**Kick-off: our first relay satellites**

Our customers run forest weather stations beyond phone coverage. Pilot stations are already standing, and we owe their users a working link this year. We need a 1U CubeSat that takes in short data packets by radio, stores them and passes them on to our ground station. Plan on five a year.

What it has to meet:

- **Deployer (1U CubeSat standard):** 100.0 × 100.0 × 113.5 mm, each ±0.1, over four corner rails. Rails are at least 8.5 mm wide, with long edges rounded 1 mm or more and end faces at least 6.5 mm square. When stowed, nothing stands more than 6.5 mm beyond the rails. Springs at the feet push off over more than 2.5 mm. Mass is at most 1.33 kg.
- **Launch:** satellites stacked above may press 1,200 N onto the four rails.
- **Boards:** PC/104 outline, 95.89 × 90.17 × 1.6 mm, with its standard holes and bus connector.
- **Radio:** 436.5 MHz, 1 W, sending through a ten-minute pass. The link must not drop out as the satellite rolls.
- **Energy:** at least 2 W from whichever face the sun is on, and at least 15 Wh stored.
- **After ejection:** nothing unfolds or transmits for 30 minutes.
- **Safety:** in the deployer, or with the hand-pulled safety tag fitted, nothing but charging may have power, even if one switch fails. The tag hangs out through the deployer's hatch.
- **Service:** charge the battery and load software with the satellite closed.
- **Environment:** vacuum, -20 to +45 °C inside.
- **Timing:** the first set of parts in hand ten weeks after the drawings are released.
- **Cost:** at most 25,000 dollars of hardware per satellite, without launch and tests.

Processes and suppliers are open.

# The design

**What the numbers ask for**

- Launch: 1,200 N / 4 = 300 N down each rail.
- Sun: one 80 × 40 mm triple-junction cell gives 2.4 V × 0.5 A = 1.2 W. Each of the six faces needs two.
- Storage: one 18650 cell holds 3.7 V × 2.6 Ah = 9.6 Wh, so two are needed.
- Antenna: a quarter wave at 436.5 MHz is 172 mm, but the body is only 113.5 mm tall.

**Boards wider than the gap between the rails**

The rails leave 100 - 2 × 8.5 = 83 mm between them. A board's corners therefore reach 6.4 × 3.6 mm into the rail squares. The rails must be hollow, and the frame must close round the finished stack from the sides.

| Choice | Taken | Weighed against | Why that loses |
|---|---|---|---|
| Frame | Two side frames closing on two end frames | One-piece milled box | The boards can't pass its ends |
| Faces | Open, closed by solar panels | 2 mm walls behind the panels | 4 × 83 × 98 × 2 mm adds 176 g and shuts off access |
| Antenna | Four hinged rods | 172 mm spring tapes | They must fold round the body, over cells or in a tray that takes height |
| Polarisation | Four rods fed in 90° steps | One dipole | Its signal fades as the satellite rolls |
| Release | Line parted by a hot resistor | Deployer wall holds the rods | They open at ejection, 30 minutes early |
| Release | Same | Four bought pin pullers | They work against the cost aim |

Inside the bay each rail is an L with legs 1.7 and 2 mm thick. Its weakest section is 24 mm², where a plunger's clip lands: 300 / 24 = 12 MPa. The load acts about 2 mm off that section's centre. Bending raises the stress to roughly 50 MPa if nothing else helps, against a yield near 240 MPa for 6061-T6.

**Four short rods**

Stowed, each rod hangs straight down from a pivot 109.5 mm above the feet. A reach of 109 mm leaves 0.5 mm at the tip. Being shorter than a quarter wave, each rod needs a matching network on the antenna board. Neither this nor the 90° feed network is in the model yet. That is the price of a straight rod.

A torsion spring opens each rod through 138°, until a heel on its holder meets the bracket at 48° above level. On the bench it must also lift the rod's weight:

| Position | Spring gives | Weight asks |
|---|---|---|
| Stowed | 2.9 N mm | about 0 |
| Level | 1.8 N mm | about 0.7 N mm |
| Open | 1.2 N mm | about 0.5 N mm |

The pivot is a 2.5 mm steel dowel, pressed into one cheek only, so pressing it can't close the fork. The brass holder runs dry on it. A wire welded to the dowel feeds the rod.

**Holding them for half an hour**

Near its tip each stowed rod lies in a flared fork, tied by a line that a 2.5 N spring keeps taut. The hinge spring pulls there with only 2.9 N mm / 105 mm = 0.03 N. The line runs over two 27 Ω chip resistors, and either can part it. Each takes 5² / 27 = 0.93 W of its rated 1 W. The frames stand 1 mm clear of the board above them, so that they draw no heat off.

**Two ways of being off**

A sprung plunger in each foot pushes off over 2.6 mm. Pressed, the four give 4 × 1.5 = 6 N, less than the satellite's 9.2 N weight, so it stands on its rails on the bench. They go 0.3 mm further in, so the rails take the deployer's load.

Three plungers each work a switch, and each switch controls one of three transistors between the sources and the users. Two safety pins block two of these transistors. One failed switch therefore still leaves a block in either state. The battery, panels and charger lie on the source side, so charging works while the satellite is safe.

**The stack and its leads**

Four M3 rods carry the power, inertial and carrier boards on spacers. The battery clamps stand 23.2 mm above the power board, which the 24.65 mm spacer there clears by 1.45 mm. Shims take up the stack's measured error. Computer and radio are shielded modules on the carrier.

Panel leads have keyed plugs and slack: a side panel can be held 35 mm off while its power lead is unplugged. A coaxial lead climbs to the antenna board.

The boards' full outline leaves 49 - 47.95 = 1.05 mm to the left and right panels. A torque coil 1.8 mm thick would reach 0.75 mm into the boards, so all five coils are 0.5 mm thick and pass them 0.55 mm off. In front of and behind the boards 3.4 mm stays free, where two leads of 1.4 and 1.6 mm climb.

The thin coil costs torque. Its 128 turns of 0.112 mm wire have 45 Ω and take 73 mA at 3.3 V. Round 27.7 cm² that makes 0.026 A m², where 1.8 mm, wound as densely to the same 45 Ω, would give 0.026 × √(1.8 / 0.5) = 0.05. In a field of 30 µT one coil turns the satellite with 0.8 µN m. A tumble of 10° a second holds 0.002 kg m² × 0.17 rad/s = 0.00034 N m s, which takes about seven minutes of full torque to stop. That is enough, as nothing here has to be pointed.

**Making five a year**

No piece can repay tooling, and tooling would threaten the ten weeks.

| Pieces | Material | Process | What it asks of the shape |
|---|---|---|---|
| Side and end frames | 6061-T6 | Milled from plate, tumbled, anodised; side frames hard anodised | Round pocket corners for the cutters |
| Brackets, clamps, shields, safety block | 6061-T6 | Milled | Few set-ups |
| Rod holders | Brass C360 | Milled, then turned | Sleeve and taper on one axis |
| Rods | 7075-T6 tube | Sawn, chamfered, gilded | Constant section |
| Spacers, pin sleeves | 6061-T6 | Turned | Round |
| Plungers; safety pins | Stainless 303; hardened 420 | Turned | Round, stepped |
| Panels and boards | FR4 | Circuit boards | Rounded outlines |
| Bus bars | Copper | Laser-cut, silvered | Flat |
| Pads, cushion; tag | Foam; fabric | Laser-cut | Flat |
| Hinge springs; plunger springs | Stainless 301; 304 | Wire bent; coiled | Open legs; closed ends |

Cells, switches, connectors, ball plungers and fasteners are bought.

**Building and opening it**

1. Fit the safety block, pins and service socket to the bottom frame.
2. Build the stack on its rods, shim it and close it with the top frame.
3. Close both side frames round it.
4. Add the antenna board with its hinges, then the release boards.
5. Plug and screw on the end panels, then the side panels.
6. Fit the tag with its cord; fold and tie the rods before flight.

With the rods open, each side panel comes off with four screws.

**Check against the brief**

| Target | Verdict |
|---|---|
| Body and rails | Met: 100 × 100 × 113.5 mm, rails 8.5 mm wide, edges R1, ends 7.5 mm square; tolerances to be measured. Rail width and edge radius lie on their lower limits, so the drawing must allow them plus only |
| 6.5 mm beyond the rails | Met at nominal sizes: 6.4 mm at the pin sleeves, 6.35 mm at the rod holders. Play in the screw holes could use up this margin, so both are to be gauged at assembly |
| Push-off over 2.5 mm | Met at nominal size: 2.6 mm; foot, groove and clip must be toleranced to keep within the 0.1 mm to spare |
| 1.33 kg | Met: 0.94 kg |
| 1,200 N | Met: about 50 MPa, against a yield near 240 MPa |
| PC/104 boards | Met: full outline of 95.89 × 90.17 × 1.6 mm, with the standard holes and bus connector |
| 1 W for ten minutes | To be tested hot, in vacuum |
| Link while rolling | To be tested |
| 2 W a face | By cell rating 4.7 V × 0.5 A = 2.35 W after the blocking diode. Not shown hot: below 4 V a panel misses 2 W, so its voltage in full sun must be worked out |
| 15 Wh | Met: 19.2 Wh |
| 30 minutes' wait | To be tested: release and radio wait for the computer's timer |
| Dead when safe | To be tested, one failed switch at a time. The deployer's hatch must still be matched to the tag's pins, 4.8 mm above the feet on the right |
| Charging and software when closed | Met: the service socket opens below the left panel; loading software needs the pins out and the plungers free |
| -20 to +45 °C | To be tested. Lithium-ion cells mustn't be charged below 0 °C: a battery heater and a cold cut-off for the charger must be added |
| Ten weeks | Open until suppliers give dates, for the solar cells above all; nothing made here waits for tooling |
| 25,000 dollars | Not costed, prices to be gathered before release; served by plate and bar stock, chip-resistor release and standard bought parts |

These weak spots remain:

- An open rod is no handle. It starts to yield near 10 N at its tip.
- Burn time is an estimate: 30 s warm to 60 s cold. The resistors may pass their own 155 °C limit, so the burn is timed and must be set in a vacuum test. If they do pass it, their size or power must change.
- The matching coils must be picked on an analyser.
- The left and right panels' torque coils pass the boards' edges only 0.55 mm off. The vibration test must show that these panels don't bow so far; the bow is to be worked out first, from the launcher's vibration levels.
- The antenna feed passes through the hinge's running fit, whose contact must be measured.

design.py (build123d, millimetres) builds the pieces and their assembly, and ends with product, the parts list, where each made piece names the folder of its shop programs. Its other words: bodies: what moves as one, the first standing still; joins: how the copies of a body hold; joints: a tree, each at 0 in the pose drawn; holds_by: the pair that keeps a setting, or hand, or load; lifted: off the floor for this move; stops: copies that meet at the end of a range; followers: pushed along until they touch; springs: their two ends; cables: drawn only; order: each copy with the way it comes from, and how far; show: about six seconds of the product at work; comes_out: pulls right out; beside: lies by the product; in_place: wound, tied or threaded where it sits; yearly: how many are made in a year; spec: the ratings, loads, sizes and flows of such a product. Part 1 of 3:

FILE: design.py
"""1U CubeSat with a canted turnstile antenna: a store-and-forward UHF relay."""

import math

from build123d import *


# ---- Rails and side frames (CubeSat Design Specification, 1U) ----
HALF = 50  # the rails' outer faces from the middle
HEIGHT = 113.5
RAIL = 8.5
RAIL_IN = HALF - RAIL
RAIL_EDGE_R = 1  # on all three long edges of the two faces that slide in the deployer
RAIL_END_CHAMFER = 0.5
SEAT = 49  # the side panels lie on this
FLOOR_Z, DECK_Z = 6, 106  # underside of the bottom frame, top of the top frame
BOTTOM_T, TOP_T = 7, 8  # end frames and cross bars
BAY_Z0, BAY_Z1 = FLOOR_Z + BOTTOM_T, DECK_Z - TOP_T
BAR_IN = 45  # the cross bars' inner face
EAR_SEAT = 43.2  # recess in the feet for the end frames' corners
CHANNEL_X, CHANNEL_Y = 48.3, 48  # the rails are hollowed to an L for the boards' corners
POCKET_R = 1.6
LEAD_IN = 0.4  # on the recesses, the keys and their slots
CLIP_SEAT_X, CLIP_SEAT_H, CLIP_SEAT_R = 48.8, 3, 1.1  # the channel's corner is relieved, so that a plunger's clip lands flat
WINDOW_R = 3.2
KEY_W, KEY_H, KEY_PLAY, KEY_SLOT = 10, 1.2, 0.1, 3  # a key on each cross bar locates the end frame
FRAME_SCREW_X = (-23, -11, 11, 23)
FRAME_SCREW_L = 8
SWITCH_TAB_X, SWITCH_TAB_Y, SWITCH_TAB_Z = 32, 46.2, 24.5  # a tab in each lower corner can carry a separation switch
FOOT = HALF - RAIL / 2  # the middle of a rail's end

# ---- End frames ----
END_CORNER = [(SEAT, 39), (45, 43), (40, 43), (38, BAR_IN)]
OPENING_X, OPENING_Y = 42.5, 39.3
OPENING_R = 3.2
BOTTOM_LUG = (27.5, 27.5)  # the corner lugs begin here
TOP_LUG = (39, 32)
NUT_STEP_X, NUT_STEP_Y, NUT_STEP = 28.5, 32, 2.6  # the top frame's corners are sunk for nuts and hinge screws, and so clear the rails' recesses
FLANK_TAP = 4.3  # depth of the panel screws' threads
BOSS_D, BOSS_H = 5, 3.3  # under the bottom frame: they carry the floor panel
PEG_D, PEG_H, PEG_HOLE = 2, 1, 2.1  # and a peg locates each release board

# ---- Screws ----
M1_6, M2, M2_5, M3, M4 = 1.6, 2, 2.5, 3, 4
PITCH = {M1_6: 0.35, M2: 0.4, M2_5: 0.45, M3: 0.5, M4: 0.7}
CLEAR = {M2: 2.2, M2_5: 2.7, M3: 3.2, M4: 4.2}
SINK_D = 5.6  # ISO 10642 M2.5
CAP_HEAD = {M1_6: (3, 1.6, 1.5), M3: (5.5, 3, 2.5)}  # ISO 4762: diameter, height, key
PAN_D, PAN_H = 4, 1.6  # ISO 7045 M2
NUT_FLATS, NUT_H = 5.5, 2.4  # ISO 4032 M3
LOW_HEAD_H, TORX_D = 0.6, 1.75  # ultra-low head, T6
SIDE_SCREW_HEAD, SIDE_SCREW_L = 4.7, 5
END_SCREW_HEAD, END_SCREW_L = 5.5, 10

# ---- Solar panels ----
BOARD_T = 1.6
THIN_BOARD_T = 1.2
PANEL_W, PANEL_H = 82.6, 98
PANEL_Z = 55.5
PANEL_SCREW_V = 46
FRONT_SCREW_U, FLANK_SCREW_U = 38.5, 31  # front and back panels; left and right panels
TOP_PANEL = 98
CORNER_NOTCH = 41.2  # boards clear the feet from here
END_SCREW_X, TOP_SCREW_Y = 46, 25
FLOOR_SCREW_Y = 27
FLOOR_NOTCH_U = 31.5  # the floor panel's corners are cut away from here, and leave the tie lines' hooks open from below
STANDOFF_D, STANDOFF_H, SPIGOT_D, SPIGOT_L, SPIGOT_HOLE = 5.1, 3, 3.5, 1.4, 3.7  # solder-in spacers
BOARD_R = 0.6  # corners of routed outlines
CELL_W, CELL_H, CELL_CROP, CELL_T = 80, 40, 13.5, 0.4
CELL_GAP = 0.9
CELL_SHIFT = -1.3  # the pair's middle from the panel's
CELL_V = [CELL_SHIFT + s * (CELL_H + CELL_GAP) / 2 for s in (1, -1)]
TAB_PITCH, TAB_W, TAB_LAP = 20.7, 7, 1.6  # three interconnectors on a cell's long edge
TAB_BEND, TAB_OUT = 0.15, 0.7  # each steps down clear of its cell's edge, and its foot ends clear of the next cell
TAB_U = (-TAB_PITCH, 0, TAB_PITCH)
FINGER_PITCH, FINGER_SLOT = 1.8, 0.6
MINUS_FINGER, PLUS_FINGER = 1.3, 2  # depth of the slots in the bars' legs
PROBE_LAND, PROBE_AT = 1.2, (29.5, 0.8)  # bare lands of the series link, at the upper cell's cropped corners
FOIL_T = 0.05
COLLECTOR_W, COLLECTOR_DIP = 0.5, 3.2  # the cell's zigzag collector
DIODE_W, DIODE_H = 7, 1.1
BUS_T, BUS_W = 0.3, 2
BUS_L = 2 * TAB_PITCH + TAB_W
MINUS_LEG, PLUS_LEG = 2, 0.9
MINUS_V = CELL_V[0] + CELL_H / 2 + CELL_GAP
PLUS_V = CELL_V[1] - CELL_H / 2
SUN_SENSOR = (4, 1.8, 0.5)  # no higher than the screws' heads, so that on the end panels it stays behind the rails' ends
SUN_SENSOR_AT = (7.5, 40.7)
COIL_W, COIL_H, COIL_BAND, COIL_T, COIL_R = 60, 60, 7, 0.5, 10  # air-core torquer, thin enough to pass the boards' left and right edges
COIL_V = -2
COIL_TAIL, COIL_TAIL_U, COIL_WIRE = 4, 2, 0.4
PANEL_POWER_AT, PANEL_SENSE_AT = (8, -38), (-16, 34.5)  # sockets on the back
TOP_POWER_AT, TOP_SENSE_AT = (-10, 20), (10, 20)
FLOOR_POWER_AT, FLOOR_SENSE_AT = (-20, -10), (-20, 13)

# ---- Antenna ----
HINGE_SIDE, HINGE_OUT, HINGE_Z = 36.5, 53.5, 109.5
ROD_ANGLE = 48  # above level, open
ROD_SWING = 90 + ROD_ANGLE
ROD_REACH = 109  # from the pivot
ROD_D, ROD_WALL, ROD_CHAMFER = 2.8, 0.45, 0.15  # an open rod is no handle: 12 N at its tip bends it
ROD_SEAT, ROD_BORE = 10, 2.85
ROD_L = ROD_REACH - ROD_SEAT
PIVOT_D = 2.5  # the smallest dowel with an undersize reamer
PIVOT_PRESS, PIVOT_PLAY = 0.02, 0.03  # an ISO 2338 h8 pin: 0.006 to 0.02 tight in one cheek, 0.03 to 0.045 free in the other and in the holder
BRACKET_W, FORK_W = 8, 5.6
CHEEK_R = 2.6
STOP_WALL, STOP_T = 2.3, 2  # the wall that the heel meets, behind the pivot
TONGUE_L, TONGUE_T = 24.5, 2.6
BRACKET_SCREWS = (-17, -22)
BRACKET_SCREW_L = 4
BRACKET_BASE = DECK_Z + BOARD_T - HINGE_Z
HOLDER_W, KNUCKLE_R = 5.4, 2.2
BELLY, BELLY_FROM = 1.95, 5  # stowed, the holder's underside clears a panel screw
HEEL_FROM, HEEL_TO = 0.4, 1.7
SLEEVE_D, SLEEVE_TO = 3.8, 20
TAPER_D, TAPER_R, TAPER_TO = 8, 50, 18.5  # one hollow arc runs from round the knuckle's corners into the sleeve
SLEEVE_LEAD_IN = 0.15
SLOT_W, ROOF_TO, SLOT_R = 3.7, 6.2, 1  # the spring's room in the knuckle
LEG_SLOT_W, LEG_SLOT_TO = 1.6, 1.5  # through the heel: the spring's fixed leg swings in it
VENT_D, VENT_X = 1.3, 2.8  # through the roof of the spring's room
WIRE_D, COIL_MEAN_R, COIL_PITCH = 0.3, 1.7, 0.31  # hinge spring
COIL_ANGLE = 10 * 360 - ROD_ANGLE
COIL_LENGTH = COIL_PITCH * COIL_ANGLE / 360
PRELOAD = 100
FIXED_LEG, MOVING_LEG = 4, 4.8
LEG_HOLE = 0.7
LEG_HOLE_AT = (-1.5, COIL_MEAN_R + WIRE_D / 2 - LEG_HOLE / 2)
ANTENNA_BOARD = 97
ANTENNA_WINDOW = (38, 10)  # for the top panel's plugs
FEED_PAD = (-6.3, 7)  # from the pivot: outward, toward the face's middle
FEED_D = 0.7

# ---- Release boards, from the stowed rod's axis: x outward, y toward the face's middle ----
RELEASE_TIP, RELEASE_BACK = 1.8, -26.5
RELEASE_Y0, RELEASE_Y1 = -4.8, 6.6
RELEASE_WING_X, RELEASE_WING_Y = -11, 16.5
FORK_R, FORK_FLARE = 1.5, 25  # the fork's root, and its flanks' angle: they can't pinch the rod
RELEASE_SCREWS = ((-23, 0), (-16, 4))  # the first also holds the line's spring
RELEASE_PEG = -19.5
RELIEF_X, RELIEF_Y0, RELIEF_Y1, RELIEF = -13, -5.6, 6.8, 1  # the frames stand clear of the board over its resistors, so that they draw no heat off
RELEASE_SOCKET_AT = (-20.5, 12.5)
BURNER_X, BURNER_Y = -5.5, (-2.6, 2.9)
BURNER_L, BURNER_W, BURNER_T, BURNER_CAP = 6.3, 3.2, 0.6, 0.6  # size 2512
BURNER_OHMS = 27  # 0.93 W at 5 V, of the 1 W that it is rated for
POSTS = [(-0.5, -3.25), (-0.5, 4.7)]  # one on each prong guides the tie line
POST_HEAD, POST_HEAD_H = 1.8, 0.45
POST_D, POST_L, POST_HOLE = 1, 2.2, 1.1
POST_NECK, POST_GROOVE = 0.6, 0.4  # the groove lies close under the board, so the taut line bends over the resistors
TENSIONER_D, TENSIONER_L, TENSIONER_WIRE = 1.4, 6.5, 0.25  # runs free between release board and floor panel
TENSIONER_STRETCH = 2  # with the rod tied
TENSIONER_EYE = 3.7
LINE_D = 0.2

# ---- Board stack (PC/104, CubeSat Kit bus) ----
STACK_X, STACK_Y = 95.89, 90.17
STACK_HOLES = [(-42.86, -40.0), (42.86, -36.2), (42.86, 37.47), (-42.86, 40.0)]
SPACER_D, SHORT_SPACER = 4.5, 15.2
SHIM_D, SHIM_T = 6, 0.5  # DIN 988, 0.1 to 1: picked by the stack's measured height before the top frame goes on
LONG_SPACER = round((BAY_Z1 - BAY_Z0 - SHIM_T - 3 * BOARD_T) / 2 - SHORT_SPACER, 2)
EDGE_BREAK = 0.2
POWER_Z = BAY_Z0 + SHORT_SPACER
INERTIAL_Z = POWER_Z + BOARD_T + LONG_SPACER
CARRIER_Z = INERTIAL_Z + BOARD_T + SHORT_SPACER
STACK_ROD_L = 98
HEADER_PITCH, HEADER_WAYS, HEADER_PIN, HEADER_HOLE = 2.54, 26, 0.64, 1
HEADER_X = (-42.85, -37.77)
HEADER_H, HEADER_TAIL = 11.05, 10.4
TALL_HEADER_H, TALL_HEADER_TAIL = 20.75, 2.9
HEADER_DEEP = 6
INERTIAL_COIL_AT = (2, 0)

# ---- Battery ----
BATTERY_D, BATTERY_L = 18.6, 65  # 18650, at the largest diameter that it comes in
BATTERY_X, BATTERY_PITCH = -4, 19.6
WRAP_T, WRAP_L, BOND_LINE = 0.3, 62, 0.05  # polyimide tape insulates each can from the clamps and from the other can
WRAP_D = BATTERY_D + 2 * WRAP_T
CLAMP_SEAT_D = WRAP_D + 2 * BOND_LINE
PAD_W, PAD_L, PAD_T, PAD_SQUEEZE = 30, 52, 3, 1  # silicone foam
BATTERY_AXIS = PAD_T - PAD_SQUEEZE + WRAP_D / 2  # above the board
CLAMP_W, CLAMP_T, CLAMP_ROOF, CLAMP_R = 51, 10, 2, 8
CLAMP_RIDGE, RIDGE_R = 4, 0.6  # the ridge between the cells ends this far above their axes
CLAMP_EDGE = 0.3  # chamfer round both faces
CLAMP_Y, CLAMP_SCREW_X, CLAMP_SCREW_L, CLAMP_TAP = 18, 22.5, 8, 7.5
STRIP_T, STRIP_W, STRIP_TONGUE, STRIP_BELOW, STRIP_HOLE = 0.3, 5, 1.6, 2.6, 1.9
STRIP_AT = [(BATTERY_X + i * BATTERY_PITCH / 2, j * (BATTERY_L + STRIP_T) / 2) for i in (-1, 1) for j in (-1, 1)]

# ---- Computer and radio modules ----
MODULE_L, MODULE_W, MODULE_R = 65, 40, 2
MODULE_AT = [(-1, 21), (-1, -21)]  # computer, radio
MODULE_HOLES = [(i * 29.5, j * 17) for i in (-1, 1) for j in (-1, 1)]
MODULE_Z = CARRIER_Z + BOARD_T + STANDOFF_H
SHIELD_H, SHIELD_LID, SHIELD_WALL, SHIELD_BOSS, SHIELD_R = 5.5, 1.5, 1.2, 6, 2.1
SHIELD_NOTCH = 9
LINK_X, LINK_PITCH, LINK_WAYS = -20, 1.27, 10  # spring-contact connector under each module
LINK_W, LINK_L = 5, 14
COAX_X = 28
JACK_BASE, JACK_D, JACK_H, JACK_BORE = 5, 4.5, 5, 3.5  # MCX
COAX_AXIS, COAX_FERRULE, COAX_FERRULE_L, COAX_D = 7.25, 3, 7, 1.8

# ---- Harness plugs, 1.25 mm pitch ----
WAY_PITCH = 1.25
SOCKET_W, SOCKET_H, SOCKET_WALL, SOCKET_EAR = 3.7, 4.7, 0.6, 1.7
PLUG_TOP = 5.7  # above the board
PLUG_KEY, PLUG_GRIP = 0.6, 0.02  # plugs hold by friction
POWER_D, SENSE_D, SWITCH_WIRE_D = 1.4, 1.6, 0.7  # laced bundles, single wire
SOLAR_IN_AT = [(8, -26, 0), (27, 8, 90), (-8, 26, 0), (-27, -8, 90), (-10, -14, 0)]  # x, y, turn: four sides, bottom
RELEASE_OUT_AT = [(-24, -28, 0), (28, -24, 0), (24, 28, 0), (-27, 25.5, 0)]
INHIBIT_IN_AT = [(-22, -37.5, 0), (22, 37.5, 0), (22, -37.5, 0), (27, -8, 90)]  # three separation switches, safety switches
SERVICE_IN_AT = [(-27, 6.5, 90), (-20, 9.5, 90)]  # charging and two controllers; the computer
TOP_SOLAR_IN_AT = (-4, 38.5, 0)
SENSE_IN_AT = [(42, -16, 90), (35.5, -16, 90), (42, 16, 90), (35.5, 16, 90), (42, 0, 90), (35.5, 0, 90)]  # four sides, bottom, top
RISER_Y, RISER_X, LOFT_Z = 46.8, 18, 95  # leads climb between boards and coils
SERVICE_L, SERVICE_W, SERVICE_H, SERVICE_SCREW_Y = 15, 6.5, 2.9, 10.5
SERVICE_EAR, SERVICE_SEAT = 5.5, 0.4  # let into the bottom frame, 0.8 clear of the floor panel
SERVICE_SPAN = 2 * SERVICE_SCREW_Y + SERVICE_EAR

# ---- Switches, 8.2 x 5.5 x 2.7 with leaf lever ----
SWITCH_L, SWITCH_H, SWITCH_T, SWITCH_FOOT = 8.2, 5.5, 2.7, 1.5
SWITCH_HOLE_PITCH, SWITCH_HOLE, SWITCH_SCREW_L = 4, 1.7, 5
LEVER_HINGE = (-3.3, 4.5)
LEVER_L, LEVER_W, LEVER_T = 13.3, 2, 0.2
LEVER_PRESSED, LEVER_SWING, LEVER_SPARE = 4, 8, 2  # degrees: from the case, on to rest, overtravel
TERMINAL_PITCH, TERMINAL_L = 2.5, 2

# ---- Separation plungers, one in each foot: all four push off, three also work a switch ----
PLUNGER_STROKE, PLUNGER_SPARE = 2.6, 0.3  # out of the foot (CubeSat Design Specification: over 2.5); and on into it, so that the rail takes the deployer's load
PLUNGER_BORE, PLUNGER_BORE_DEEP, PLUNGER_GUIDE = 3.5, 10, 2.1
PLUNGER_HEAD_D, PLUNGER_HEAD_L, PLUNGER_BODY_D, PLUNGER_STEM_D = 3.35, 4, 2.5, 2
CLIP_GROOVE, CLIP_D, CLIP_T, CLIP_GROOVE_W = 1.5, 4, 0.4, 0.5  # DIN 6799
CLIP_Z = BAY_Z0 + PLUNGER_STROKE
PLUNGER_L = CLIP_Z + 1.3
PLUNGER_SPRING_D, PLUNGER_SPRING_WIRE, PLUNGER_SPRING_COILS, PLUNGER_SPRING_FREE = 3.3, 0.3, 8, 10.5  # 1.5 N pressed, 0.6 N out: the satellite's weight presses all four in
PLUNGER_SPRING_L = PLUNGER_BORE_DEEP - PLUNGER_HEAD_L
PLUNGER_SHOULDER = PLUNGER_BORE_DEEP - PLUNGER_SPARE
PLUNGER_ON_LEVER = 12  # from the lever's hinge

# ---- Safety pins and tag ----
SAFETY_Y, SAFETY_Z, SAFETY_PITCH = -3.1, 4.8, 8.4
PIN_D, PIN_BORE, PIN_IN, PIN_NOSE = 2.5, 2.6, 21, 1
PIN_TAIL_D, PIN_TAIL = 2, 4
PIN_LEAD_IN = 0.3  # the sleeve's chamfer seats in it
PIN_SLEEVE_D, PIN_SLEEVE_L = 3, 7.7  # they stand 6.4 beyond the rails (CubeSat Design Specification: 6.5 at most)
DETENT_DEEP, DETENT_R, DETENT_PRELOAD = 0.25, 1.3, 0.1  # the groove lies near the sleeve, where a slanting pull bends it least
BALL_PLUNGER_D = 4  # thread, M
BALL_PLUNGER_L = 9  # body length, without the nose
BALL_PLUNGER_NOSE = 2.5  # ball diameter
BALL_PLUNGER_S = 0.8  # stroke; the nose stands out as far
BALL_PLUNGER_SLOT = 0.6  # screwdriver slot's width; 0 with a hexagon socket
BALL_PLUNGER_HEX = 0  # hexagon socket across flats; 0 with a slot
BALL_PLUNGER_DEEP = 0.7  # depth of the slot or socket
DETENT_SEAT = PIN_D / 2 - DETENT_DEEP + BALL_PLUNGER_S - DETENT_PRELOAD  # the ball plunger is screwed through the frame down onto this
BALL_HOLE = 2.6
BLOCK_BELOW, BLOCK_FLANGE, BLOCK_TOP = 1.8, 2.2, 8  # safety block, from the pins' plane
BLOCK_SEAT = SAFETY_Z + BLOCK_FLANGE - FLOOR_Z
FLANGE_L, FLANGE_W, BLOCK_SCREW_X, BLOCK_SCREW_Y = 6.5, 27, -3.25, 9.5
DETENT_X = BLOCK_SCREW_X
GUIDE_TO, GUIDE_W = -12, 14.4
FIN_FROM, FIN_TO, FIN_W = -6.7, -21, SAFETY_PITCH - SWITCH_T
FIN_UNDER = 1.5  # 3.6 clear of the floor panel
CUSHION_L, CUSHION_W, CUSHION_T = 11, 13, 0.4  # silicone foam, squeezed by a quarter between the block and the floor panel
BLOCK_PLAY = 0.1
SAFETY_HINGE_X = -13.2
CORD_D, CORD_BORE = 1.4, 1.5
THREAD_D, STITCH_X = 0.3, (-6.5, -6, -5.5)  # the cord is sewn to the tag's underside, so that the tag draws both pins
TAG_L, TAG_W, TAG_T, TAG_R = 132, 31, 1, 2.5
EDGING_W, EDGING_T = 3, 1
TAG_AT, TAG_TURN, TAG_LEAN = (149, 0), -12.5, 1.2
EYELET_X = 8 - TAG_L / 2
EYELET_HOLE, EYELET_RIM, EYELET_DOME, EYELET_SHEET, EYELET_ROLL, EYELET_PUNCH = 5, 9.5, 1.1, 0.2, 0.9, 5.4

UP = (Align.CENTER, Align.CENTER, Align.MIN)
DOWN = (Align.CENTER, Align.CENTER, Align.MAX)
FROM_BELOW = Plane((0, 0, 0), x_dir=(1, 0, 0), z_dir=(0, 0, -1))
SIGNS = [(1, 1), (-1, 1), (-1, -1), (1, -1)]
sin, cos, tan = (lambda a, f=f: f(math.radians(a)) for f in (math.sin, math.cos, math.tan))

# ---- Hole patterns ----
SCREW_Z = (PANEL_Z - PANEL_SCREW_V, PANEL_Z + PANEL_SCREW_V)
TOP_HOLES, FLOOR_HOLES = ([(i * END_SCREW_X, j * y) for i, j in SIGNS] for y in (TOP_SCREW_Y, FLOOR_SCREW_Y))
FACES = [Rot(0, 0, 90 * k) for k in range(4)]  # front, right, back, left
HINGES = [face * Pos(-HINGE_SIDE, -HINGE_OUT, HINGE_Z) * Rot(0, 0, -90) for face in FACES]  # x outward, y along the pin
RELEASES = [hinge * Pos(0, 0, FLOOR_Z - THIN_BOARD_T - HINGE_Z) for hinge in HINGES]
plan = lambda place, x, y=0: tuple(round(v, 3) for v in tuple((place * Pos(x, y)).position)[:2])
HINGE_HOLES = [plan(hinge, x) for hinge in HINGES for x in BRACKET_SCREWS]
RELEASE_HOLES = [plan(place, *at) for place in RELEASES for at in RELEASE_SCREWS]
RELEASE_PEGS = [plan(place, RELEASE_PEG) for place in RELEASES]
PIN_Y = (-SAFETY_PITCH / 2, SAFETY_PITCH / 2)
DETENT_HOLES = [(SEAT + DETENT_X, SAFETY_Y + y) for y in PIN_Y]
BLOCK_HOLES = [(SEAT + BLOCK_SCREW_X, SAFETY_Y + s * BLOCK_SCREW_Y) for s in (-1, 1)]
SERVICE_Y = SERVICE_IN_AT[0][1]
SERVICE_HOLES = [(SERVICE_W / 2 - SEAT, SERVICE_Y + s * SERVICE_SCREW_Y) for s in (-1, 1)]
CLAMP_HOLES = [(BATTERY_X + i * CLAMP_SCREW_X, j * CLAMP_Y) for i, j in SIGNS]
CARRIER_HOLES = [(x + u, y + v) for x, y in MODULE_AT for u, v in MODULE_HOLES]
HEADER_GRID = [(i * HEADER_PITCH / 2, (n - (HEADER_WAYS - 1) / 2) * HEADER_PITCH) for n in range(HEADER_WAYS) for i in (-1, 1)]
side_holes = lambda u: [(i * u, j * PANEL_SCREW_V) for i, j in SIGNS]

# A pressed lever slopes down from its hinge to what lifts it.
lever_rise = lambda run: run * tan(LEVER_PRESSED) + LEVER_T / 2 / cos(LEVER_PRESSED)
SEPARATION_SWITCH = (PLUNGER_ON_LEVER - FOOT + LEVER_HINGE[0], PLUNGER_L + lever_rise(PLUNGER_ON_LEVER + PLUNGER_STEM_D / 2 - EDGE_BREAK) + LEVER_HINGE[1])  # x, z
SAFETY_SWITCH = (SAFETY_HINGE_X + LEVER_HINGE[0], PIN_D / 2 + lever_rise(SAFETY_HINGE_X + PIN_LEAD_IN + PIN_IN - PIN_NOSE) + LEVER_HINGE[1])  # x, z on the block
switch_holes = lambda at: [(round(at[0] + s * SWITCH_HOLE_PITCH / 2, 2), round(at[1], 2)) for s in (-1, 1)]
TAB_HOLES = [(s * x, z) for s in (1, -1) for x, z in switch_holes(SEPARATION_SWITCH)]


def all_round(corner):
    """An outline from the points of its first quadrant, counter-clockwise."""
    return [(i * x, j * y) for i, j in SIGNS for x, y in corner[::i * j]]


def drilled(points, d, plane=Plane.XY, depth=None):
    """Holes in the piece that is being built: right through, or to a depth against the plane's normal."""
    for point in points:
        with Locations(plane * Pos(*point)):
            Cylinder(d / 2, depth or 3 * HEIGHT, align=DOWN if depth else Align.CENTER, mode=Mode.SUBTRACT)


def core_depth(d, depth):
    """How deep the core hole of a blind thread runs at its full diameter."""
    return depth + 2 * PITCH[d]


def tapped(points, d, plane, depth):
    """Blind threads in the piece that is being built, each with its core hole and drill point."""
    r, deep = (d - PITCH[d]) / 2, core_depth(d, depth)
    drilled(points, d, plane, depth)
    drilled(points, 2 * r, plane, deep)
    with Locations(*[plane * Pos(*point, -deep) for point in points]):
        Cone(0, r, r / tan(70), align=DOWN, mode=Mode.SUBTRACT)


# ======== Structure ========

def make_side_frame():
    """Two rails joined by two cross bars, in place on the front face."""
    inside = lambda y: Plane.XZ.offset(y)  # x across, z up, at y in front of the middle
    with BuildPart() as frame:
        with Locations((FOOT, -FOOT), (-FOOT, -FOOT)):
            Box(RAIL, RAIL, HEIGHT, align=UP)
        fillet(frame.edges().filter_by(Axis.Z).filter_by(lambda e: max(abs(e.center().X), abs(e.center().Y)) > FOOT), RAIL_EDGE_R)
        chamfer(frame.edges().group_by(Axis.Z)[0] + frame.edges().group_by(Axis.Z)[-1], RAIL_END_CHAMFER)
        for x, z0, z1, y, r in ((CHANNEL_X, FLOOR_Z, DECK_Z, EAR_SEAT, POCKET_R), (CHANNEL_X, BAY_Z0, BAY_Z1, CHANNEL_Y, POCKET_R),
                                (CLIP_SEAT_X, BAY_Z0, BAY_Z0 + CLIP_SEAT_H, CHANNEL_Y, CLIP_SEAT_R)):
            with BuildSketch(inside(y)):
                with Locations((0, (z0 + z1) / 2)):
                    RectangleRounded(2 * x, z1 - z0, r)
            extrude(amount=-RAIL, mode=Mode.SUBTRACT)
        with BuildSketch(inside(RAIL_IN)):  # lead-in of the recesses
            with Locations((0, (FLOOR_Z + DECK_Z) / 2)):
                RectangleRounded(2 * (CHANNEL_X + LEAD_IN), DECK_Z - FLOOR_Z + 2 * LEAD_IN, POCKET_R + LEAD_IN)
        extrude(amount=LEAD_IN, taper=45, mode=Mode.SUBTRACT)
        for z, high in ((FLOOR_Z, BOTTOM_T), (BAY_Z1, TOP_T)):
            with Locations((0, -SEAT, z)):
                Box(2 * RAIL_IN, SEAT - BAR_IN, high, align=(Align.CENTER, Align.MIN, Align.MIN))
                Box(KEY_W, SEAT - BAR_IN + KEY_H, high, align=(Align.CENTER, Align.MIN, Align.MIN))
        chamfer(frame.edges().filter_by(Axis.Z).filter_by_position(Axis.X, -KEY_W, KEY_W).group_by(Axis.Y)[-1], LEAD_IN)
        with Locations((-RAIL_IN, -SEAT, FLOOR_Z)):  # relief over a release board
            Box(RAIL_IN - HINGE_SIDE + RELIEF_Y1, SEAT - BAR_IN, RELIEF, align=Align.MIN, mode=Mode.SUBTRACT)
        with BuildSketch(inside(SEAT)) as web:  # the window's rounded corners
            with Locations((0, (BAY_Z0 + BAY_Z1) / 2)):
                Rectangle(2 * RAIL_IN, BAY_Z1 - BAY_Z0)
            add(window_outline(), mode=Mode.SUBTRACT)
        extrude(amount=CHANNEL_Y - SEAT)
        with BuildSketch(inside(SEAT)):  # tabs for the separation switches
            with Locations((-RAIL_IN, BAY_Z0), (SWITCH_TAB_X, BAY_Z0)):
                Rectangle(RAIL_IN - SWITCH_TAB_X, SWITCH_TAB_Z - BAY_Z0, align=Align.MIN)
        extrude(amount=SWITCH_TAB_Y - SEAT)
        with Locations(*[inside(SEAT) * Pos(x, z) for x in FRAME_SCREW_X for z in SCREW_Z]):
            CounterSinkHole(CLEAR[M2_5] / 2, SINK_D / 2, counter_sink_angle=90)
        drilled([(s * FRONT_SCREW_U, z) for s in (-1, 1) for z in SCREW_Z], M2_5, inside(SEAT))
        drilled(TAB_HOLES, M1_6, inside(SEAT))
        drilled([(-FOOT, FOOT), (FOOT, FOOT)], PLUNGER_BORE, FROM_BELOW, PLUNGER_BORE_DEEP)
        drilled([(-FOOT, FOOT), (FOOT, FOOT)], PLUNGER_GUIDE, FROM_BELOW, BAY_Z0)
    return frame.part


def window_outline():
    half = [(SWITCH_TAB_X, BAY_Z0), (SWITCH_TAB_X, SWITCH_TAB_Z), (RAIL_IN, SWITCH_TAB_Z), (RAIL_IN, BAY_Z1)]
    with BuildSketch(mode=Mode.PRIVATE) as window:
        Polygon(*half, *[(-x, z) for x, z in half[::-1]], align=None)
        fillet(window.vertices().filter_by(lambda v: (abs(v.X), v.Y) != half[1]), WINDOW_R)
    return window.sketch


def opening(lug):
    return all_round([(OPENING_X, lug[1]), lug, (lug[0], OPENING_Y)])


def end_frame_outline(lug):
    with BuildSketch(mode=Mode.PRIVATE) as ring:
        Polygon(*all_round(END_CORNER), align=None)
        fillet(ring.vertices().filter_by(lambda v: (abs(v.X), abs(v.Y)) == END_CORNER[2]), POCKET_R)
        with Locations((0, BAR_IN), (0, -BAR_IN)):
            RectangleRounded(KEY_W + KEY_PLAY, 2 * KEY_SLOT, POCKET_R, mode=Mode.SUBTRACT)
        chamfer(ring.vertices().filter_by(lambda v: abs(v.X) < KEY_W and abs(v.Y) > BAR_IN - LEAD_IN), LEAD_IN)
        with BuildSketch(mode=Mode.SUBTRACT) as hole:
            Polygon(*opening(lug), align=None)
            fillet(hole.vertices().filter_by(lambda v: (abs(v.X), abs(v.Y)) != lug), OPENING_R)
    return ring.sketch


def tapped_edges(z):
    """An end frame's threads for the side frames and for the left and right panels."""
    for s in (-1, 1):
        drilled([(x, z) for x in FRAME_SCREW_X], M2_5, Plane((0, s * BAR_IN), (-s, 0, 0), (0, s, 0)), BAR_IN - OPENING_Y)
        tapped([(-FLANK_SCREW_U, z), (FLANK_SCREW_U, z)], M2_5, Plane((s * SEAT, 0), (0, s, 0), (s, 0, 0)), FLANK_TAP)


def relief_outline():
    with BuildSketch(mode=Mode.PRIVATE) as reliefs:
        with Locations(*[Location(plan(place, RELIEF_X, RELIEF_Y0), 90 * k - 90) for k, place in enumerate(RELEASES)]):
            RectangleRounded(-RELIEF_X, RELIEF_Y1 - RELIEF_Y0, OPENING_R, align=Align.MIN)
    return reliefs.sketch


def make_bottom_frame():
    with BuildPart() as frame:
        extrude(end_frame_outline(BOTTOM_LUG), amount=BOTTOM_T)
        with Locations((SEAT, SAFETY_Y)):  # seat of the safety block
            Box(2 * RAIL, FLANGE_W + BLOCK_PLAY, BLOCK_SEAT, align=UP, mode=Mode.SUBTRACT)
        with Locations((-SEAT, SERVICE_Y)):  # seat of the service socket
            Box(2 * RAIL, SERVICE_SPAN + BLOCK_PLAY, SERVICE_SEAT, align=UP, mode=Mode.SUBTRACT)
        extrude(relief_outline(), amount=RELIEF, mode=Mode.SUBTRACT)
        with Locations(*FLOOR_HOLES):
            Cylinder(BOSS_D / 2, BOSS_H, align=DOWN)
        with Locations(*RELEASE_PEGS):
            Cylinder(PEG_D / 2, PEG_H, align=DOWN)
        drilled(STACK_HOLES, M3)
        drilled(DETENT_HOLES, M4)
        drilled(FLOOR_HOLES + RELEASE_HOLES + BLOCK_HOLES + SERVICE_HOLES, M2_5)
        tapped_edges(SCREW_Z[0] - FLOOR_Z)
    return frame.part


def make_top_frame():
    with BuildPart() as frame:
        extrude(end_frame_outline(TOP_LUG), amount=TOP_T)
        with Locations(*[(i * (NUT_STEP_X + HALF / 2), j * (NUT_STEP_Y + HALF / 2), TOP_T) for i, j in SIGNS]):
            Box(HALF, HALF, NUT_STEP, align=DOWN, mode=Mode.SUBTRACT)
        drilled(STACK_HOLES, CLEAR[M3])
        drilled(TOP_HOLES, M2_5)
        tapped_edges(SCREW_Z[1] - BAY_Z1)
    return frame.part


def sleeve(length, bore):
    with BuildPart() as tube:
        Cylinder(SPACER_D / 2, length, align=UP)
        chamfer(tube.edges().filter_by(GeomType.CIRCLE), EDGE_BREAK)
        Hole(bore / 2)
    return tube.part


def make_short_spacer():
    return sleeve(SHORT_SPACER, CLEAR[M3])


def make_long_spacer():
    return sleeve(LONG_SPACER, CLEAR[M3])


def solder_spacer(bore):
    """Stands on z = 0; its spigot is soldered into the board below."""
    with BuildPart() as spacer:
        Cylinder(STANDOFF_D / 2, STANDOFF_H, align=UP)
        Cylinder(SPIGOT_D / 2, SPIGOT_L, align=DOWN)
        Hole(bore / 2)
    return spacer.part


def make_standoff():
    return solder_spacer(CLEAR[M2_5])


def make_module_standoff():
    return solder_spacer(M2_5)


# ======== Circuit boards, bare ========

def rounded(points, r=BOARD_R):
    with BuildSketch(mode=Mode.PRIVATE) as outline:
        Polygon(*points, align=None)
        fillet(outline.vertices(), r)
    return outline.sketch


def notched_square(size):
    return rounded(all_round([(size / 2, CORNER_NOTCH), (CORNER_NOTCH, CORNER_NOTCH), (CORNER_NOTCH, size / 2)]))


def side_panel(screw_u):
    with BuildPart() as board:
        extrude(rounded(all_round([(PANEL_W / 2, PANEL_H / 2)])), amount=BOARD_T)
        drilled(side_holes(screw_u), CLEAR[M2_5])
    return board.part


def make_front_panel():
    return side_panel(FRONT_SCREW_U)


def make_flank_panel():
    return side_panel(FLANK_SCREW_U)


def make_floor_panel():
    with BuildPart() as board:
        extrude(rounded(all_round([(PANEL_W / 2, CORNER_NOTCH), (FLOOR_NOTCH_U, CORNER_NOTCH), (FLOOR_NOTCH_U, PANEL_H / 2)])), amount=BOARD_T)
        drilled(side_holes(FLOOR_SCREW_Y), CLEAR[M2_5])
    return board.part


def make_top_panel():
    with BuildPart() as board:
        extrude(notched_square(TOP_PANEL), amount=BOARD_T)
        drilled(TOP_HOLES, SPIGOT_HOLE)
    return board.part


def make_antenna_board():
    with BuildPart() as board:
        with BuildSketch():
            add(notched_square(ANTENNA_BOARD))
            with Locations((0, TOP_POWER_AT[1])):
                RectangleRounded(*ANTENNA_WINDOW, MODULE_R, mode=Mode.SUBTRACT)
        extrude(amount=BOARD_T)
        drilled(TOP_HOLES, CLEAR[M2_5])
        drilled(HINGE_HOLES, CLEAR[M2])
    return board.part


def make_release_board():
    root = FORK_R - ROD_D / 2 - FORK_R / sin(FORK_FLARE)  # the fork that the stowed rod lies in
    mouth = (RELEASE_TIP - root) * tan(FORK_FLARE)
    with BuildPart() as board:
        with BuildSketch() as outline:
            Polygon((RELEASE_TIP, RELEASE_Y0), (RELEASE_TIP, -mouth), (root, 0), (RELEASE_TIP, mouth), (RELEASE_TIP, RELEASE_Y1), (RELEASE_WING_X, RELEASE_Y1),
                    (RELEASE_WING_X, RELEASE_WING_Y), (RELEASE_BACK, RELEASE_WING_Y), (RELEASE_BACK, RELEASE_Y0), align=None)
            fillet(outline.vertices().filter_by(lambda v: v.Y != 0), BOARD_R)
            fillet(outline.vertices().filter_by(lambda v: v.Y == 0), FORK_R)
        extrude(amount=THIN_BOARD_T)
        drilled(RELEASE_SCREWS, CLEAR[M2_5])
        drilled([(RELEASE_PEG, 0)], PEG_HOLE)
        drilled(POSTS, POST_HOLE)
    return board.part


def stack_board(*patterns):
    with BuildPart() as board:
        with BuildSketch():
            add(rounded(all_round([(STACK_X / 2, STACK_Y / 2)])))
            for points, d in ((STACK_HOLES, CLEAR[M3]), ([(h + u, v) for h in HEADER_X for u, v in HEADER_GRID], HEADER_HOLE), *patterns):
                with Locations(*points):
                    Circle(d / 2, mode=Mode.SUBTRACT)
        extrude(amount=BOARD_T)
    return board.part


def make_power_board():
    return stack_board((CLAMP_HOLES, CLEAR[M3]), (STRIP_AT, STRIP_HOLE))


def make_inertial_board():
    return stack_board()


def make_carrier_board():
    return stack_board((CARRIER_HOLES, SPIGOT_HOLE))


def module_board():
    with BuildPart() as board:
        with BuildSketch():
            RectangleRounded(MODULE_L, MODULE_W, MODULE_R)
        extrude(amount=THIN_BOARD_T)
        drilled(MODULE_HOLES, CLEAR[M2_5])
    return board.part


def make_computer_board():
    return module_board()


def make_radio_board():
    return module_board()


def shield_room():
    """The hollow of a shield: clear of the four screw bosses and of the connector's notch."""
    x, y = MODULE_L / 2 - SHIELD_WALL, MODULE_W / 2 - SHIELD_WALL
    u, v = MODULE_L / 2 - SHIELD_BOSS, MODULE_W / 2 - SHIELD_BOSS
    bay, half = MODULE_L / 2 - SHIELD_NOTCH - SHIELD_WALL, SHIELD_NOTCH / 2 + SHIELD_WALL
    return all_round([(x, v), (u, v), (u, y)]) + [(x, -half), (bay, -half), (bay, half), (x, half)]


def shield_outline():
    with BuildSketch(mode=Mode.PRIVATE) as outline:
        RectangleRounded(MODULE_L, MODULE_W, MODULE_R)
        with Locations((MODULE_L / 2, 0)):
            RectangleRounded(2 * SHIELD_NOTCH, SHIELD_NOTCH, SHIELD_R, mode=Mode.SUBTRACT)
    return outline.sketch


def make_module_shield():
    with BuildPart() as shield:
        extrude(shield_outline(), amount=SHIELD_H)
        extrude(rounded(shield_room(), SHIELD_R), amount=SHIELD_H - SHIELD_LID, mode=Mode.SUBTRACT)
        drilled(MODULE_HOLES, CLEAR[M2_5])
    return shield.part


# ======== Solar cells and what lies on the panels ========

def make_solar_cell():
    w, h = CELL_W / 2, CELL_H / 2
    with BuildPart() as cell:
        with BuildSketch():
            Polygon((w, h), (-w, h), (-w, CELL_CROP - h), (CELL_CROP - w, -h), (w - CELL_CROP, -h), (w, CELL_CROP - h), align=None)
        extrude(amount=CELL_T)
    return cell.part


def make_cell_contacts():
    """The collector along the cell's long edge, and the three slotted interconnectors welded to it, whose feet are soldered flat on the panel's lands."""
    edge, level = CELL_H / 2, CELL_H / 2 - TAB_LAP / 2
    half = [(TAB_W / 2, level), (TAB_PITCH / 2, level - COLLECTOR_DIP), (TAB_PITCH - TAB_W / 2, level), (BUS_L / 2, level), (CELL_W / 2, level - COLLECTOR_DIP)]
    line = [(-u, v) for u, v in half[::-1]] + half
    with BuildPart() as contacts:
        with BuildSketch(Plane.XY.offset(CELL_T)):
            Polygon(*[(u, v - COLLECTOR_W) for u, v in line], *line[::-1], align=None)
            with Locations(*[(u, edge - TAB_LAP) for u in TAB_U]):
                Rectangle(TAB_W, TAB_LAP + TAB_BEND + FOIL_T, align=(Align.CENTER, Align.MIN))
            with Locations(*[(u + k * FINGER_PITCH, level) for u in TAB_U for k in (-1, 0, 1)]):
                Rectangle(FINGER_SLOT / 2, TAB_LAP / 2, align=(Align.CENTER, Align.MIN), mode=Mode.SUBTRACT)
        extrude(amount=FOIL_T)
        with Locations(*[(u, edge + TAB_BEND) for u in TAB_U]):
            Box(TAB_W, FOIL_T, CELL_T, align=(Align.CENTER, Align.MIN, Align.MIN))
            Box(TAB_W, TAB_OUT - TAB_BEND, FOIL_T, align=(Align.CENTER, Align.MIN, Align.MIN))
    return contacts.part


def make_bypass_diode():
    with BuildPart() as diode:
        with Locations((-TAB_PITCH / 2, DIODE_H / 2 - CELL_H / 2, CELL_T)):
            Box(DIODE_W, DIODE_H, FOIL_T, align=UP)
    return diode.part


def bus_bar(leg, finger):
    """A strip with three slotted legs, whose tips lie on y = 0."""
    with BuildPart() as bar:
        with BuildSketch():
            with Locations((0, leg)):
                Rectangle(BUS_L, BUS_W, align=(Align.CENTER, Align.MIN))
            with Locations(*[(u, 0) for u in TAB_U]):
                Rectangle(TAB_W, leg, align=(Align.CENTER, Align.MIN))
            with Locations(*[(u + k * FINGER_PITCH, 0) for u in TAB_U for k in (-1, 0, 1)]):
                SlotOverall(2 * finger, FINGER_SLOT, rotation=90, mode=Mode.SUBTRACT)
        extrude(amount=BUS_T)
    return bar.part


def make_minus_bar():
    return bus_bar(MINUS_LEG, MINUS_FINGER)


def make_plus_bar():
    return bus_bar(PLUS_LEG, PLUS_FINGER)


def make_sun_sensor():
    with BuildPart() as sensor:
        Box(*SUN_SENSOR, align=UP)
        chamfer(sensor.edges().group_by(Axis.Z)[-1], EDGE_BREAK)
    return sensor.part


COIL_PADS = [(s * COIL_TAIL_U, COIL_H / 2 - COIL_BAND - COIL_TAIL) for s in (-1, 1)]


def make_torquer_coil():
    with BuildPart() as coil:
        with BuildSketch():
            RectangleRounded(COIL_W, COIL_H, COIL_R)
            offset(amount=-COIL_BAND, mode=Mode.SUBTRACT)
        extrude(amount=COIL_T)
        with Locations(*COIL_PADS):
            Box(COIL_WIRE, COIL_TAIL, COIL_WIRE, align=(Align.CENTER, Align.MIN, Align.MIN))
    return coil.part


# ======== Antenna: origin on the pivot, x outward or along the rod, y along the pin ========

def bracket_profile():
    back = -STOP_WALL - STOP_T
    with BuildSketch(mode=Mode.PRIVATE) as profile:
        Circle(CHEEK_R)
        Polygon((-TONGUE_L, BRACKET_BASE), (0, BRACKET_BASE), (0, CHEEK_R), (back, CHEEK_R), (back, BRACKET_BASE + TONGUE_T), (-TONGUE_L, BRACKET_BASE + TONGUE_T), align=None)
        fillet(profile.vertices().filter_by(lambda v: abs(v.Y - BRACKET_BASE) < 0.01).sort_by(Axis.X)[-1], POCKET_R)
    return profile.sketch

def make_hinge_bracket():
    with BuildPart() as bracket:
        extrude(Plane.XZ * bracket_profile(), amount=BRACKET_W / 2, both=True)
        with Locations((-STOP_WALL, 0)):
            Box(3 * CHEEK_R, FORK_W, 3 * CHEEK_R, align=(Align.MIN, Align.CENTER, Align.CENTER), mode=Mode.SUBTRACT)
        drilled([(0, 0)], PIVOT_D - PIVOT_PRESS, Plane.XZ)  # only the far cheek grips the pin, and it lies on the anvil
        drilled([(0, 0)], PIVOT_D + PIVOT_PLAY, Plane.XZ.offset(BRACKET_W / 2), BRACKET_W / 2)  # the pin slides through the near one
        drilled([LEG_HOLE_AT], LEG_HOLE, Plane.YZ.offset(-STOP_WALL), STOP_T)
        drilled([(x, 0) for x in BRACKET_SCREWS], M2)
    return bracket.part


def holder_profile():
    """A round knuckle with a heel that stands upright against the bracket's wall when the rod is open."""
    low, high = (Vector(-STOP_WALL, z).rotate(Axis.Z, -ROD_ANGLE) for z in (HEEL_FROM, HEEL_TO))
    blend = (low.normalized() * KNUCKLE_R).rotate(Axis.Z, math.degrees(math.acos(KNUCKLE_R / low.length)))
    with BuildSketch(mode=Mode.PRIVATE) as profile:
        with BuildLine():
            Polyline((0, -KNUCKLE_R), (BELLY_FROM, -BELLY), (SLEEVE_TO, -BELLY), (SLEEVE_TO, BELLY), high, low, blend)
            ThreePointArc(blend, (-KNUCKLE_R, 0), (0, -KNUCKLE_R))
        make_face()
    return profile.sketch


ROOF = COIL_MEAN_R + WIRE_D / 2  # the spring's moving leg presses on this
LEG_SLOT_Y = (LEG_SLOT_W - SLOT_W) / 2
taper_x = lambda d: TAPER_TO - math.sqrt(TAPER_R ** 2 - (TAPER_R - (d - SLEEVE_D) / 2) ** 2)  # where the taper has this diameter


def make_rod_holder():
    with BuildPart() as holder:
        extrude(Plane.XZ * holder_profile(), amount=HOLDER_W / 2, both=True)
        with BuildSketch():  # turned: the block's corners and flats fade into the sleeve
            with BuildLine():
                Polyline((taper_x(TAPER_D), TAPER_D / 2), (-TAPER_D, TAPER_D / 2), (-TAPER_D, 0), (SLEEVE_TO, 0), (SLEEVE_TO, SLEEVE_D / 2), (TAPER_TO, SLEEVE_D / 2))
                TangentArc((TAPER_TO, SLEEVE_D / 2), (taper_x(TAPER_D), TAPER_D / 2), tangent=(-1, 0))
            make_face()
        revolve(axis=Axis.X, mode=Mode.INTERSECT)
        with BuildSketch(Plane.XY.offset(ROOF)):
            RectangleRounded(2 * ROOF_TO, SLOT_W, SLOT_R)
        extrude(amount=-TAPER_D, mode=Mode.SUBTRACT)
        with BuildSketch():
            with Locations((LEG_SLOT_TO - KNUCKLE_R, LEG_SLOT_Y)):
                SlotOverall(2 * KNUCKLE_R, LEG_SLOT_W)
            with Locations((VENT_X, 0)):
                Circle(VENT_D / 2)
        extrude(amount=TAPER_D, mode=Mode.SUBTRACT)
        drilled([(0, 0)], PIVOT_D + PIVOT_PLAY, Plane.XZ)
        with Locations(Plane.YZ.offset(SLEEVE_TO)):
            CounterSinkHole(ROD_BORE / 2, ROD_BORE / 2 + SLEEVE_LEAD_IN, SLEEVE_TO - ROD_SEAT, 90)
    return holder.part


def make_antenna_rod():
    with BuildPart() as rod:
        with BuildSketch(Plane.YZ):
            Circle(ROD_D / 2)
        extrude(amount=ROD_L)
        chamfer(rod.edges().filter_by(GeomType.CIRCLE), ROD_CHAMFER)
        drilled([(0, 0)], ROD_D - 2 * ROD_WALL, Plane.YZ)
    return rod.part


def spring_path():
    """The hinge spring's wire: in along x over the pin, round the coil, out along the open rod."""
    coil = Plane((0, -COIL_LENGTH / 2, 0), x_dir=(0, 0, 1), z_dir=(0, 1, 0)) * Edge.make_helix(COIL_PITCH, COIL_LENGTH, COIL_MEAN_R)
    return [Edge.make_line(coil @ 0 - (coil % 0) * FIXED_LEG, coil @ 0), coil, Edge.make_line(coil @ 1, coil @ 1 + (coil % 1) * MOVING_LEG)]


def make_hinge_spring():
    with BuildPart() as spring:
        for edge in spring_path():
            with BuildSketch(Plane(edge @ 0, z_dir=edge % 0)):
                Circle(WIRE_D / 2)
            sweep(path=edge, is_frenet=True)
    return spring.part


def make_burn_resistor():
    """A chip that hangs from z = 0 by its two end caps."""
    with BuildPart() as resistor:
        Box(BURNER_L, BURNER_W, BURNER_T, align=DOWN)
        Box(BURNER_L - 2 * BURNER_CAP, BURNER_W, FOIL_T, align=DOWN, mode=Mode.SUBTRACT)
    return resistor.part


def make_line_post():
    """A grooved solder pin; its domed head stands on z = 0."""
    with BuildPart() as post:
        with BuildSketch(Plane.XZ):
            Ellipse(POST_HEAD / 2, POST_HEAD_H)
            Rectangle(POST_HEAD, POST_HEAD, align=Align.MIN, mode=Mode.INTERSECT)
            Rectangle(POST_D / 2, POST_L, align=(Align.MIN, Align.MAX))
            with Locations((POST_NECK / 2, -THIN_BOARD_T)):
                Rectangle(POST_D, POST_GROOVE, align=(Align.MIN, Align.MAX), mode=Mode.SUBTRACT)
        revolve(axis=Axis.Z)
    return post.part


TENSIONER_HOOK = TENSIONER_EYE / 2 + 1 + TENSIONER_L + TENSIONER_D / 2


def make_line_spring():
    """Extension spring, relaxed: a screw eye at the origin, close coils, and a loop for the tie line."""
    start = TENSIONER_EYE / 2 + 1
    with BuildPart() as spring:
        with BuildSketch():
            for x, d in ((0, TENSIONER_EYE), (TENSIONER_HOOK, TENSIONER_D + TENSIONER_WIRE)):
                with Locations((x, 0)):
                    Circle(d / 2)
                    Circle(d / 2 - TENSIONER_WIRE, mode=Mode.SUBTRACT)
            with Locations((TENSIONER_EYE / 2 - TENSIONER_WIRE / 2, 0)):
                Rectangle(1 + TENSIONER_WIRE, TENSIONER_WIRE, align=(Align.MIN, Align.CENTER))
        extrude(amount=TENSIONER_WIRE)
        with BuildSketch(Plane.YZ.offset(start)):
            with Locations((0, TENSIONER_D / 2 + FOIL_T)):
                Circle(TENSIONER_D / 2)
                Circle(TENSIONER_D / 2 - TENSIONER_WIRE, mode=Mode.SUBTRACT)
        extrude(amount=TENSIONER_L)
    return spring.part


# ======== Battery ========

def make_battery_cell():
    with BuildPart() as cell:
        Cylinder(BATTERY_D / 2, BATTERY_L - 1.2, align=UP)
        chamfer(cell.edges().filter_by(GeomType.CIRCLE), 0.4)
        Cylinder(3.3, BATTERY_L, align=UP)
    return cell.part


def make_cell_wrap():
    with BuildPart() as wrap:
        with Locations((0, 0, 2 * WRAP_T)):
            Cylinder(WRAP_D / 2, WRAP_L, align=UP)
        drilled([(0, 0)], BATTERY_D)
    return wrap.part


def clamp_profile():
    with BuildSketch(mode=Mode.PRIVATE) as profile:
        Rectangle(CLAMP_W, BATTERY_AXIS + WRAP_D / 2 + CLAMP_ROOF, align=(Align.CENTER, Align.MIN))
        fillet(profile.vertices().group_by(Axis.Y)[-1], CLAMP_R)
        Rectangle(BATTERY_PITCH + CLAMP_SEAT_D, BATTERY_AXIS, align=(Align.CENTER, Align.MIN), mode=Mode.SUBTRACT)
        Rectangle(BATTERY_PITCH, BATTERY_AXIS + CLAMP_RIDGE, align=(Align.CENTER, Align.MIN), mode=Mode.SUBTRACT)
        with Locations(*[(s * BATTERY_PITCH / 2, BATTERY_AXIS) for s in (-1, 1)]):
            Circle(CLAMP_SEAT_D / 2, mode=Mode.SUBTRACT)
        fillet(profile.vertices().sort_by_distance((0, BATTERY_AXIS + CLAMP_RIDGE))[:2], RIDGE_R)
    return profile.sketch


def make_cell_clamp():
    with BuildPart() as clamp:
        extrude(Plane.XZ * clamp_profile(), amount=CLAMP_T / 2, both=True)
        chamfer(clamp.edges().group_by(Axis.Y)[0] + clamp.edges().group_by(Axis.Y)[-1], CLAMP_EDGE)
        tapped([(s * CLAMP_SCREW_X, 0) for s in (-1, 1)], M3, FROM_BELOW, CLAMP_TAP)
    return clamp.part


def make_cell_pad():
    with BuildPart() as pad:
        with BuildSketch():
            RectangleRounded(PAD_W, PAD_L, MODULE_R)
        extrude(amount=PAD_T)
    return pad.part


def make_cell_tab():
    """Welded to a cell's pole; its tongue is soldered through the power board."""
    with BuildPart() as tab:
        with BuildSketch():
            Rectangle(STRIP_W, BATTERY_AXIS, align=(Align.CENTER, Align.MIN))
            Rectangle(STRIP_TONGUE, STRIP_BELOW, align=(Align.CENTER, Align.MAX))
            with Locations((0, BATTERY_AXIS)):
                Circle(STRIP_W / 2)
        extrude(amount=STRIP_T)
    return tab.part


# ======== Connectors ========

def header(high, tail):
    """2 x 26 stacking socket; the board's top is z = 0."""
    with BuildPart() as strip:
        Box(2 * HEADER_PITCH - 0.1, HEADER_WAYS * HEADER_PITCH, high, align=UP)
        with BuildSketch(Plane.XY.offset(high)):
            with Locations(*HEADER_GRID):
                Rectangle(HEADER_PIN + 0.1, HEADER_PIN + 0.1)
        extrude(amount=-HEADER_DEEP, mode=Mode.SUBTRACT)
        with BuildSketch():
            with Locations(*HEADER_GRID):
                Rectangle(HEADER_PIN, HEADER_PIN)
        extrude(amount=-tail)
    return strip.part


def make_stack_header():
    return header(HEADER_H, HEADER_TAIL)


def make_tall_header():
    return header(TALL_HEADER_H, TALL_HEADER_TAIL)


socket_length = lambda ways: (ways - 1) * WAY_PITCH + 3


def plug_outline(ways, grip=0):
    with BuildSketch(mode=Mode.PRIVATE) as outline:
        Rectangle(socket_length(ways) - 2 * SOCKET_WALL + grip, SOCKET_W - 2 * SOCKET_WALL + grip)
        with Locations(*[(s * (ways - 1) * WAY_PITCH / 2, SOCKET_W / 2) for s in (-1, 1)]):  # keys
            Rectangle(PLUG_KEY, SOCKET_WALL, align=(Align.CENTER, Align.MAX))
    return outline.sketch


def socket(ways):
    with BuildPart() as shell:
        Box(socket_length(ways), SOCKET_W, SOCKET_H, align=UP)
        Box(socket_length(ways) + 2 * SOCKET_EAR, SOCKET_W / 2, EDGE_BREAK, align=UP)
        extrude(Pos(0, 0, 2 * SOCKET_WALL) * plug_outline(ways), amount=SOCKET_H, mode=Mode.SUBTRACT)
    return shell.part


def plug(ways):
    with BuildPart() as housing:
        extrude(Pos(0, 0, 2 * SOCKET_WALL) * plug_outline(ways, PLUG_GRIP), amount=SOCKET_H - 2 * SOCKET_WALL)
        with Locations((0, 0, SOCKET_H)):
            Box(socket_length(ways), SOCKET_W - SOCKET_WALL, PLUG_TOP - SOCKET_H, align=UP)
    return housing.part


def make_power_socket():
    return socket(4)


def make_power_plug():
    return plug(4)


def make_signal_socket():
    return socket(6)


def make_signal_plug():
    return plug(6)


def make_service_socket():
    """Nano-D shell with two screw ears; hangs from z = 0, its mouth toward -x."""
    with BuildPart() as shell:
        with BuildSketch():
            SlotCenterToCenter(2 * SERVICE_SCREW_Y, SERVICE_EAR, rotation=90)
        extrude(amount=-THIN_BOARD_T)
        Box(SERVICE_W, SERVICE_L, SERVICE_H, align=DOWN)
        with BuildSketch(Plane.YZ.offset(-SERVICE_W / 2)):
            with Locations((0, -SERVICE_H / 2)):
                Trapezoid(SERVICE_L - 4, SERVICE_H - 1.2, 75)
        extrude(amount=SERVICE_W / 2, mode=Mode.SUBTRACT)
        drilled([(0, s * SERVICE_SCREW_Y) for s in (-1, 1)], CLEAR[M2_5])
    return shell.part


def make_module_connector():
    with BuildPart() as link:
        Box(LINK_W, LINK_L, STANDOFF_H - 0.4, align=UP)
        with GridLocations(LINK_W / 2, LINK_PITCH, 2, LINK_WAYS):
            Box(1.2, 0.4, STANDOFF_H, align=UP)
    return link.part


def make_coax_jack():
    with BuildPart() as jack:
        Box(JACK_BASE, JACK_BASE, JACK_H - JACK_BORE, align=UP)
        Cylinder(JACK_D / 2, JACK_H, align=UP)
        drilled([(0, 0)], JACK_BORE, Plane.XY.offset(JACK_H), JACK_BORE)
    return jack.part


def make_coax_plug():
    """Right-angled; the lead leaves along x."""
    with BuildPart() as elbow:
        with Locations((0, 0, JACK_H)):
            Cylinder((JACK_BORE + PLUG_GRIP) / 2, JACK_BORE - 0.3, align=DOWN)
            Box(JACK_D, JACK_D, 2 * (COAX_AXIS - JACK_H), align=UP)
        with BuildSketch(Plane.YZ):
            with Locations((0, COAX_AXIS)):
                Circle(COAX_FERRULE / 2)
        extrude(amount=COAX_FERRULE_L)
    return elbow.part


# ======== Switches and plungers ========

def make_switch_case():
    """Origin between the mounting holes; the lever lies at +y, hinged at -x."""
    with BuildPart() as case:
        with Locations((0, -SWITCH_FOOT)):
            Box(SWITCH_L, SWITCH_H, SWITCH_T, align=(Align.CENTER, Align.MIN, Align.CENTER))
            with GridLocations(TERMINAL_PITCH, 0, 3, 1):
                Box(0.4, TERMINAL_L, 0.9, align=(Align.CENTER, Align.MAX, Align.CENTER))
        with Locations(*[(*LEVER_HINGE, s * (SWITCH_T + LEVER_W + 0.1) / 4) for s in (-1, 1)]):  # ears of the lever's hinge
            Box(1.2, 1.2, (SWITCH_T - LEVER_W - 0.1) / 2, align=(Align.CENTER, Align.CENTER, Align.CENTER))
        drilled([LEVER_HINGE], 0.55)
        drilled([(s * SWITCH_HOLE_PITCH / 2, 0) for s in (-1, 1)], SWITCH_HOLE)
    return case.part


def make_switch_lever():
    with BuildPart() as lever:
        with Locations(Location(LEVER_HINGE, LEVER_PRESSED)):
            Cylinder(0.25, SWITCH_T)
            Box(LEVER_L, LEVER_T, LEVER_W, align=(Align.MIN, Align.CENTER, Align.CENTER))
    return lever.part


PLUNGER_PROFILE = [(0, 0), (PLUNGER_HEAD_D / 2 - 0.3, 0), (PLUNGER_HEAD_D / 2, 0.3), (PLUNGER_HEAD_D / 2, PLUNGER_HEAD_L), (PLUNGER_BODY_D / 2, PLUNGER_HEAD_L),
                   (PLUNGER_BODY_D / 2, PLUNGER_SHOULDER), (PLUNGER_STEM_D / 2, PLUNGER_SHOULDER), (PLUNGER_STEM_D / 2, PLUNGER_L - EDGE_BREAK),
                   (PLUNGER_STEM_D / 2 - EDGE_BREAK, PLUNGER_L), (0, PLUNGER_L)]
GROOVE_Z = CLIP_Z + CLIP_T - CLIP_GROOVE_W
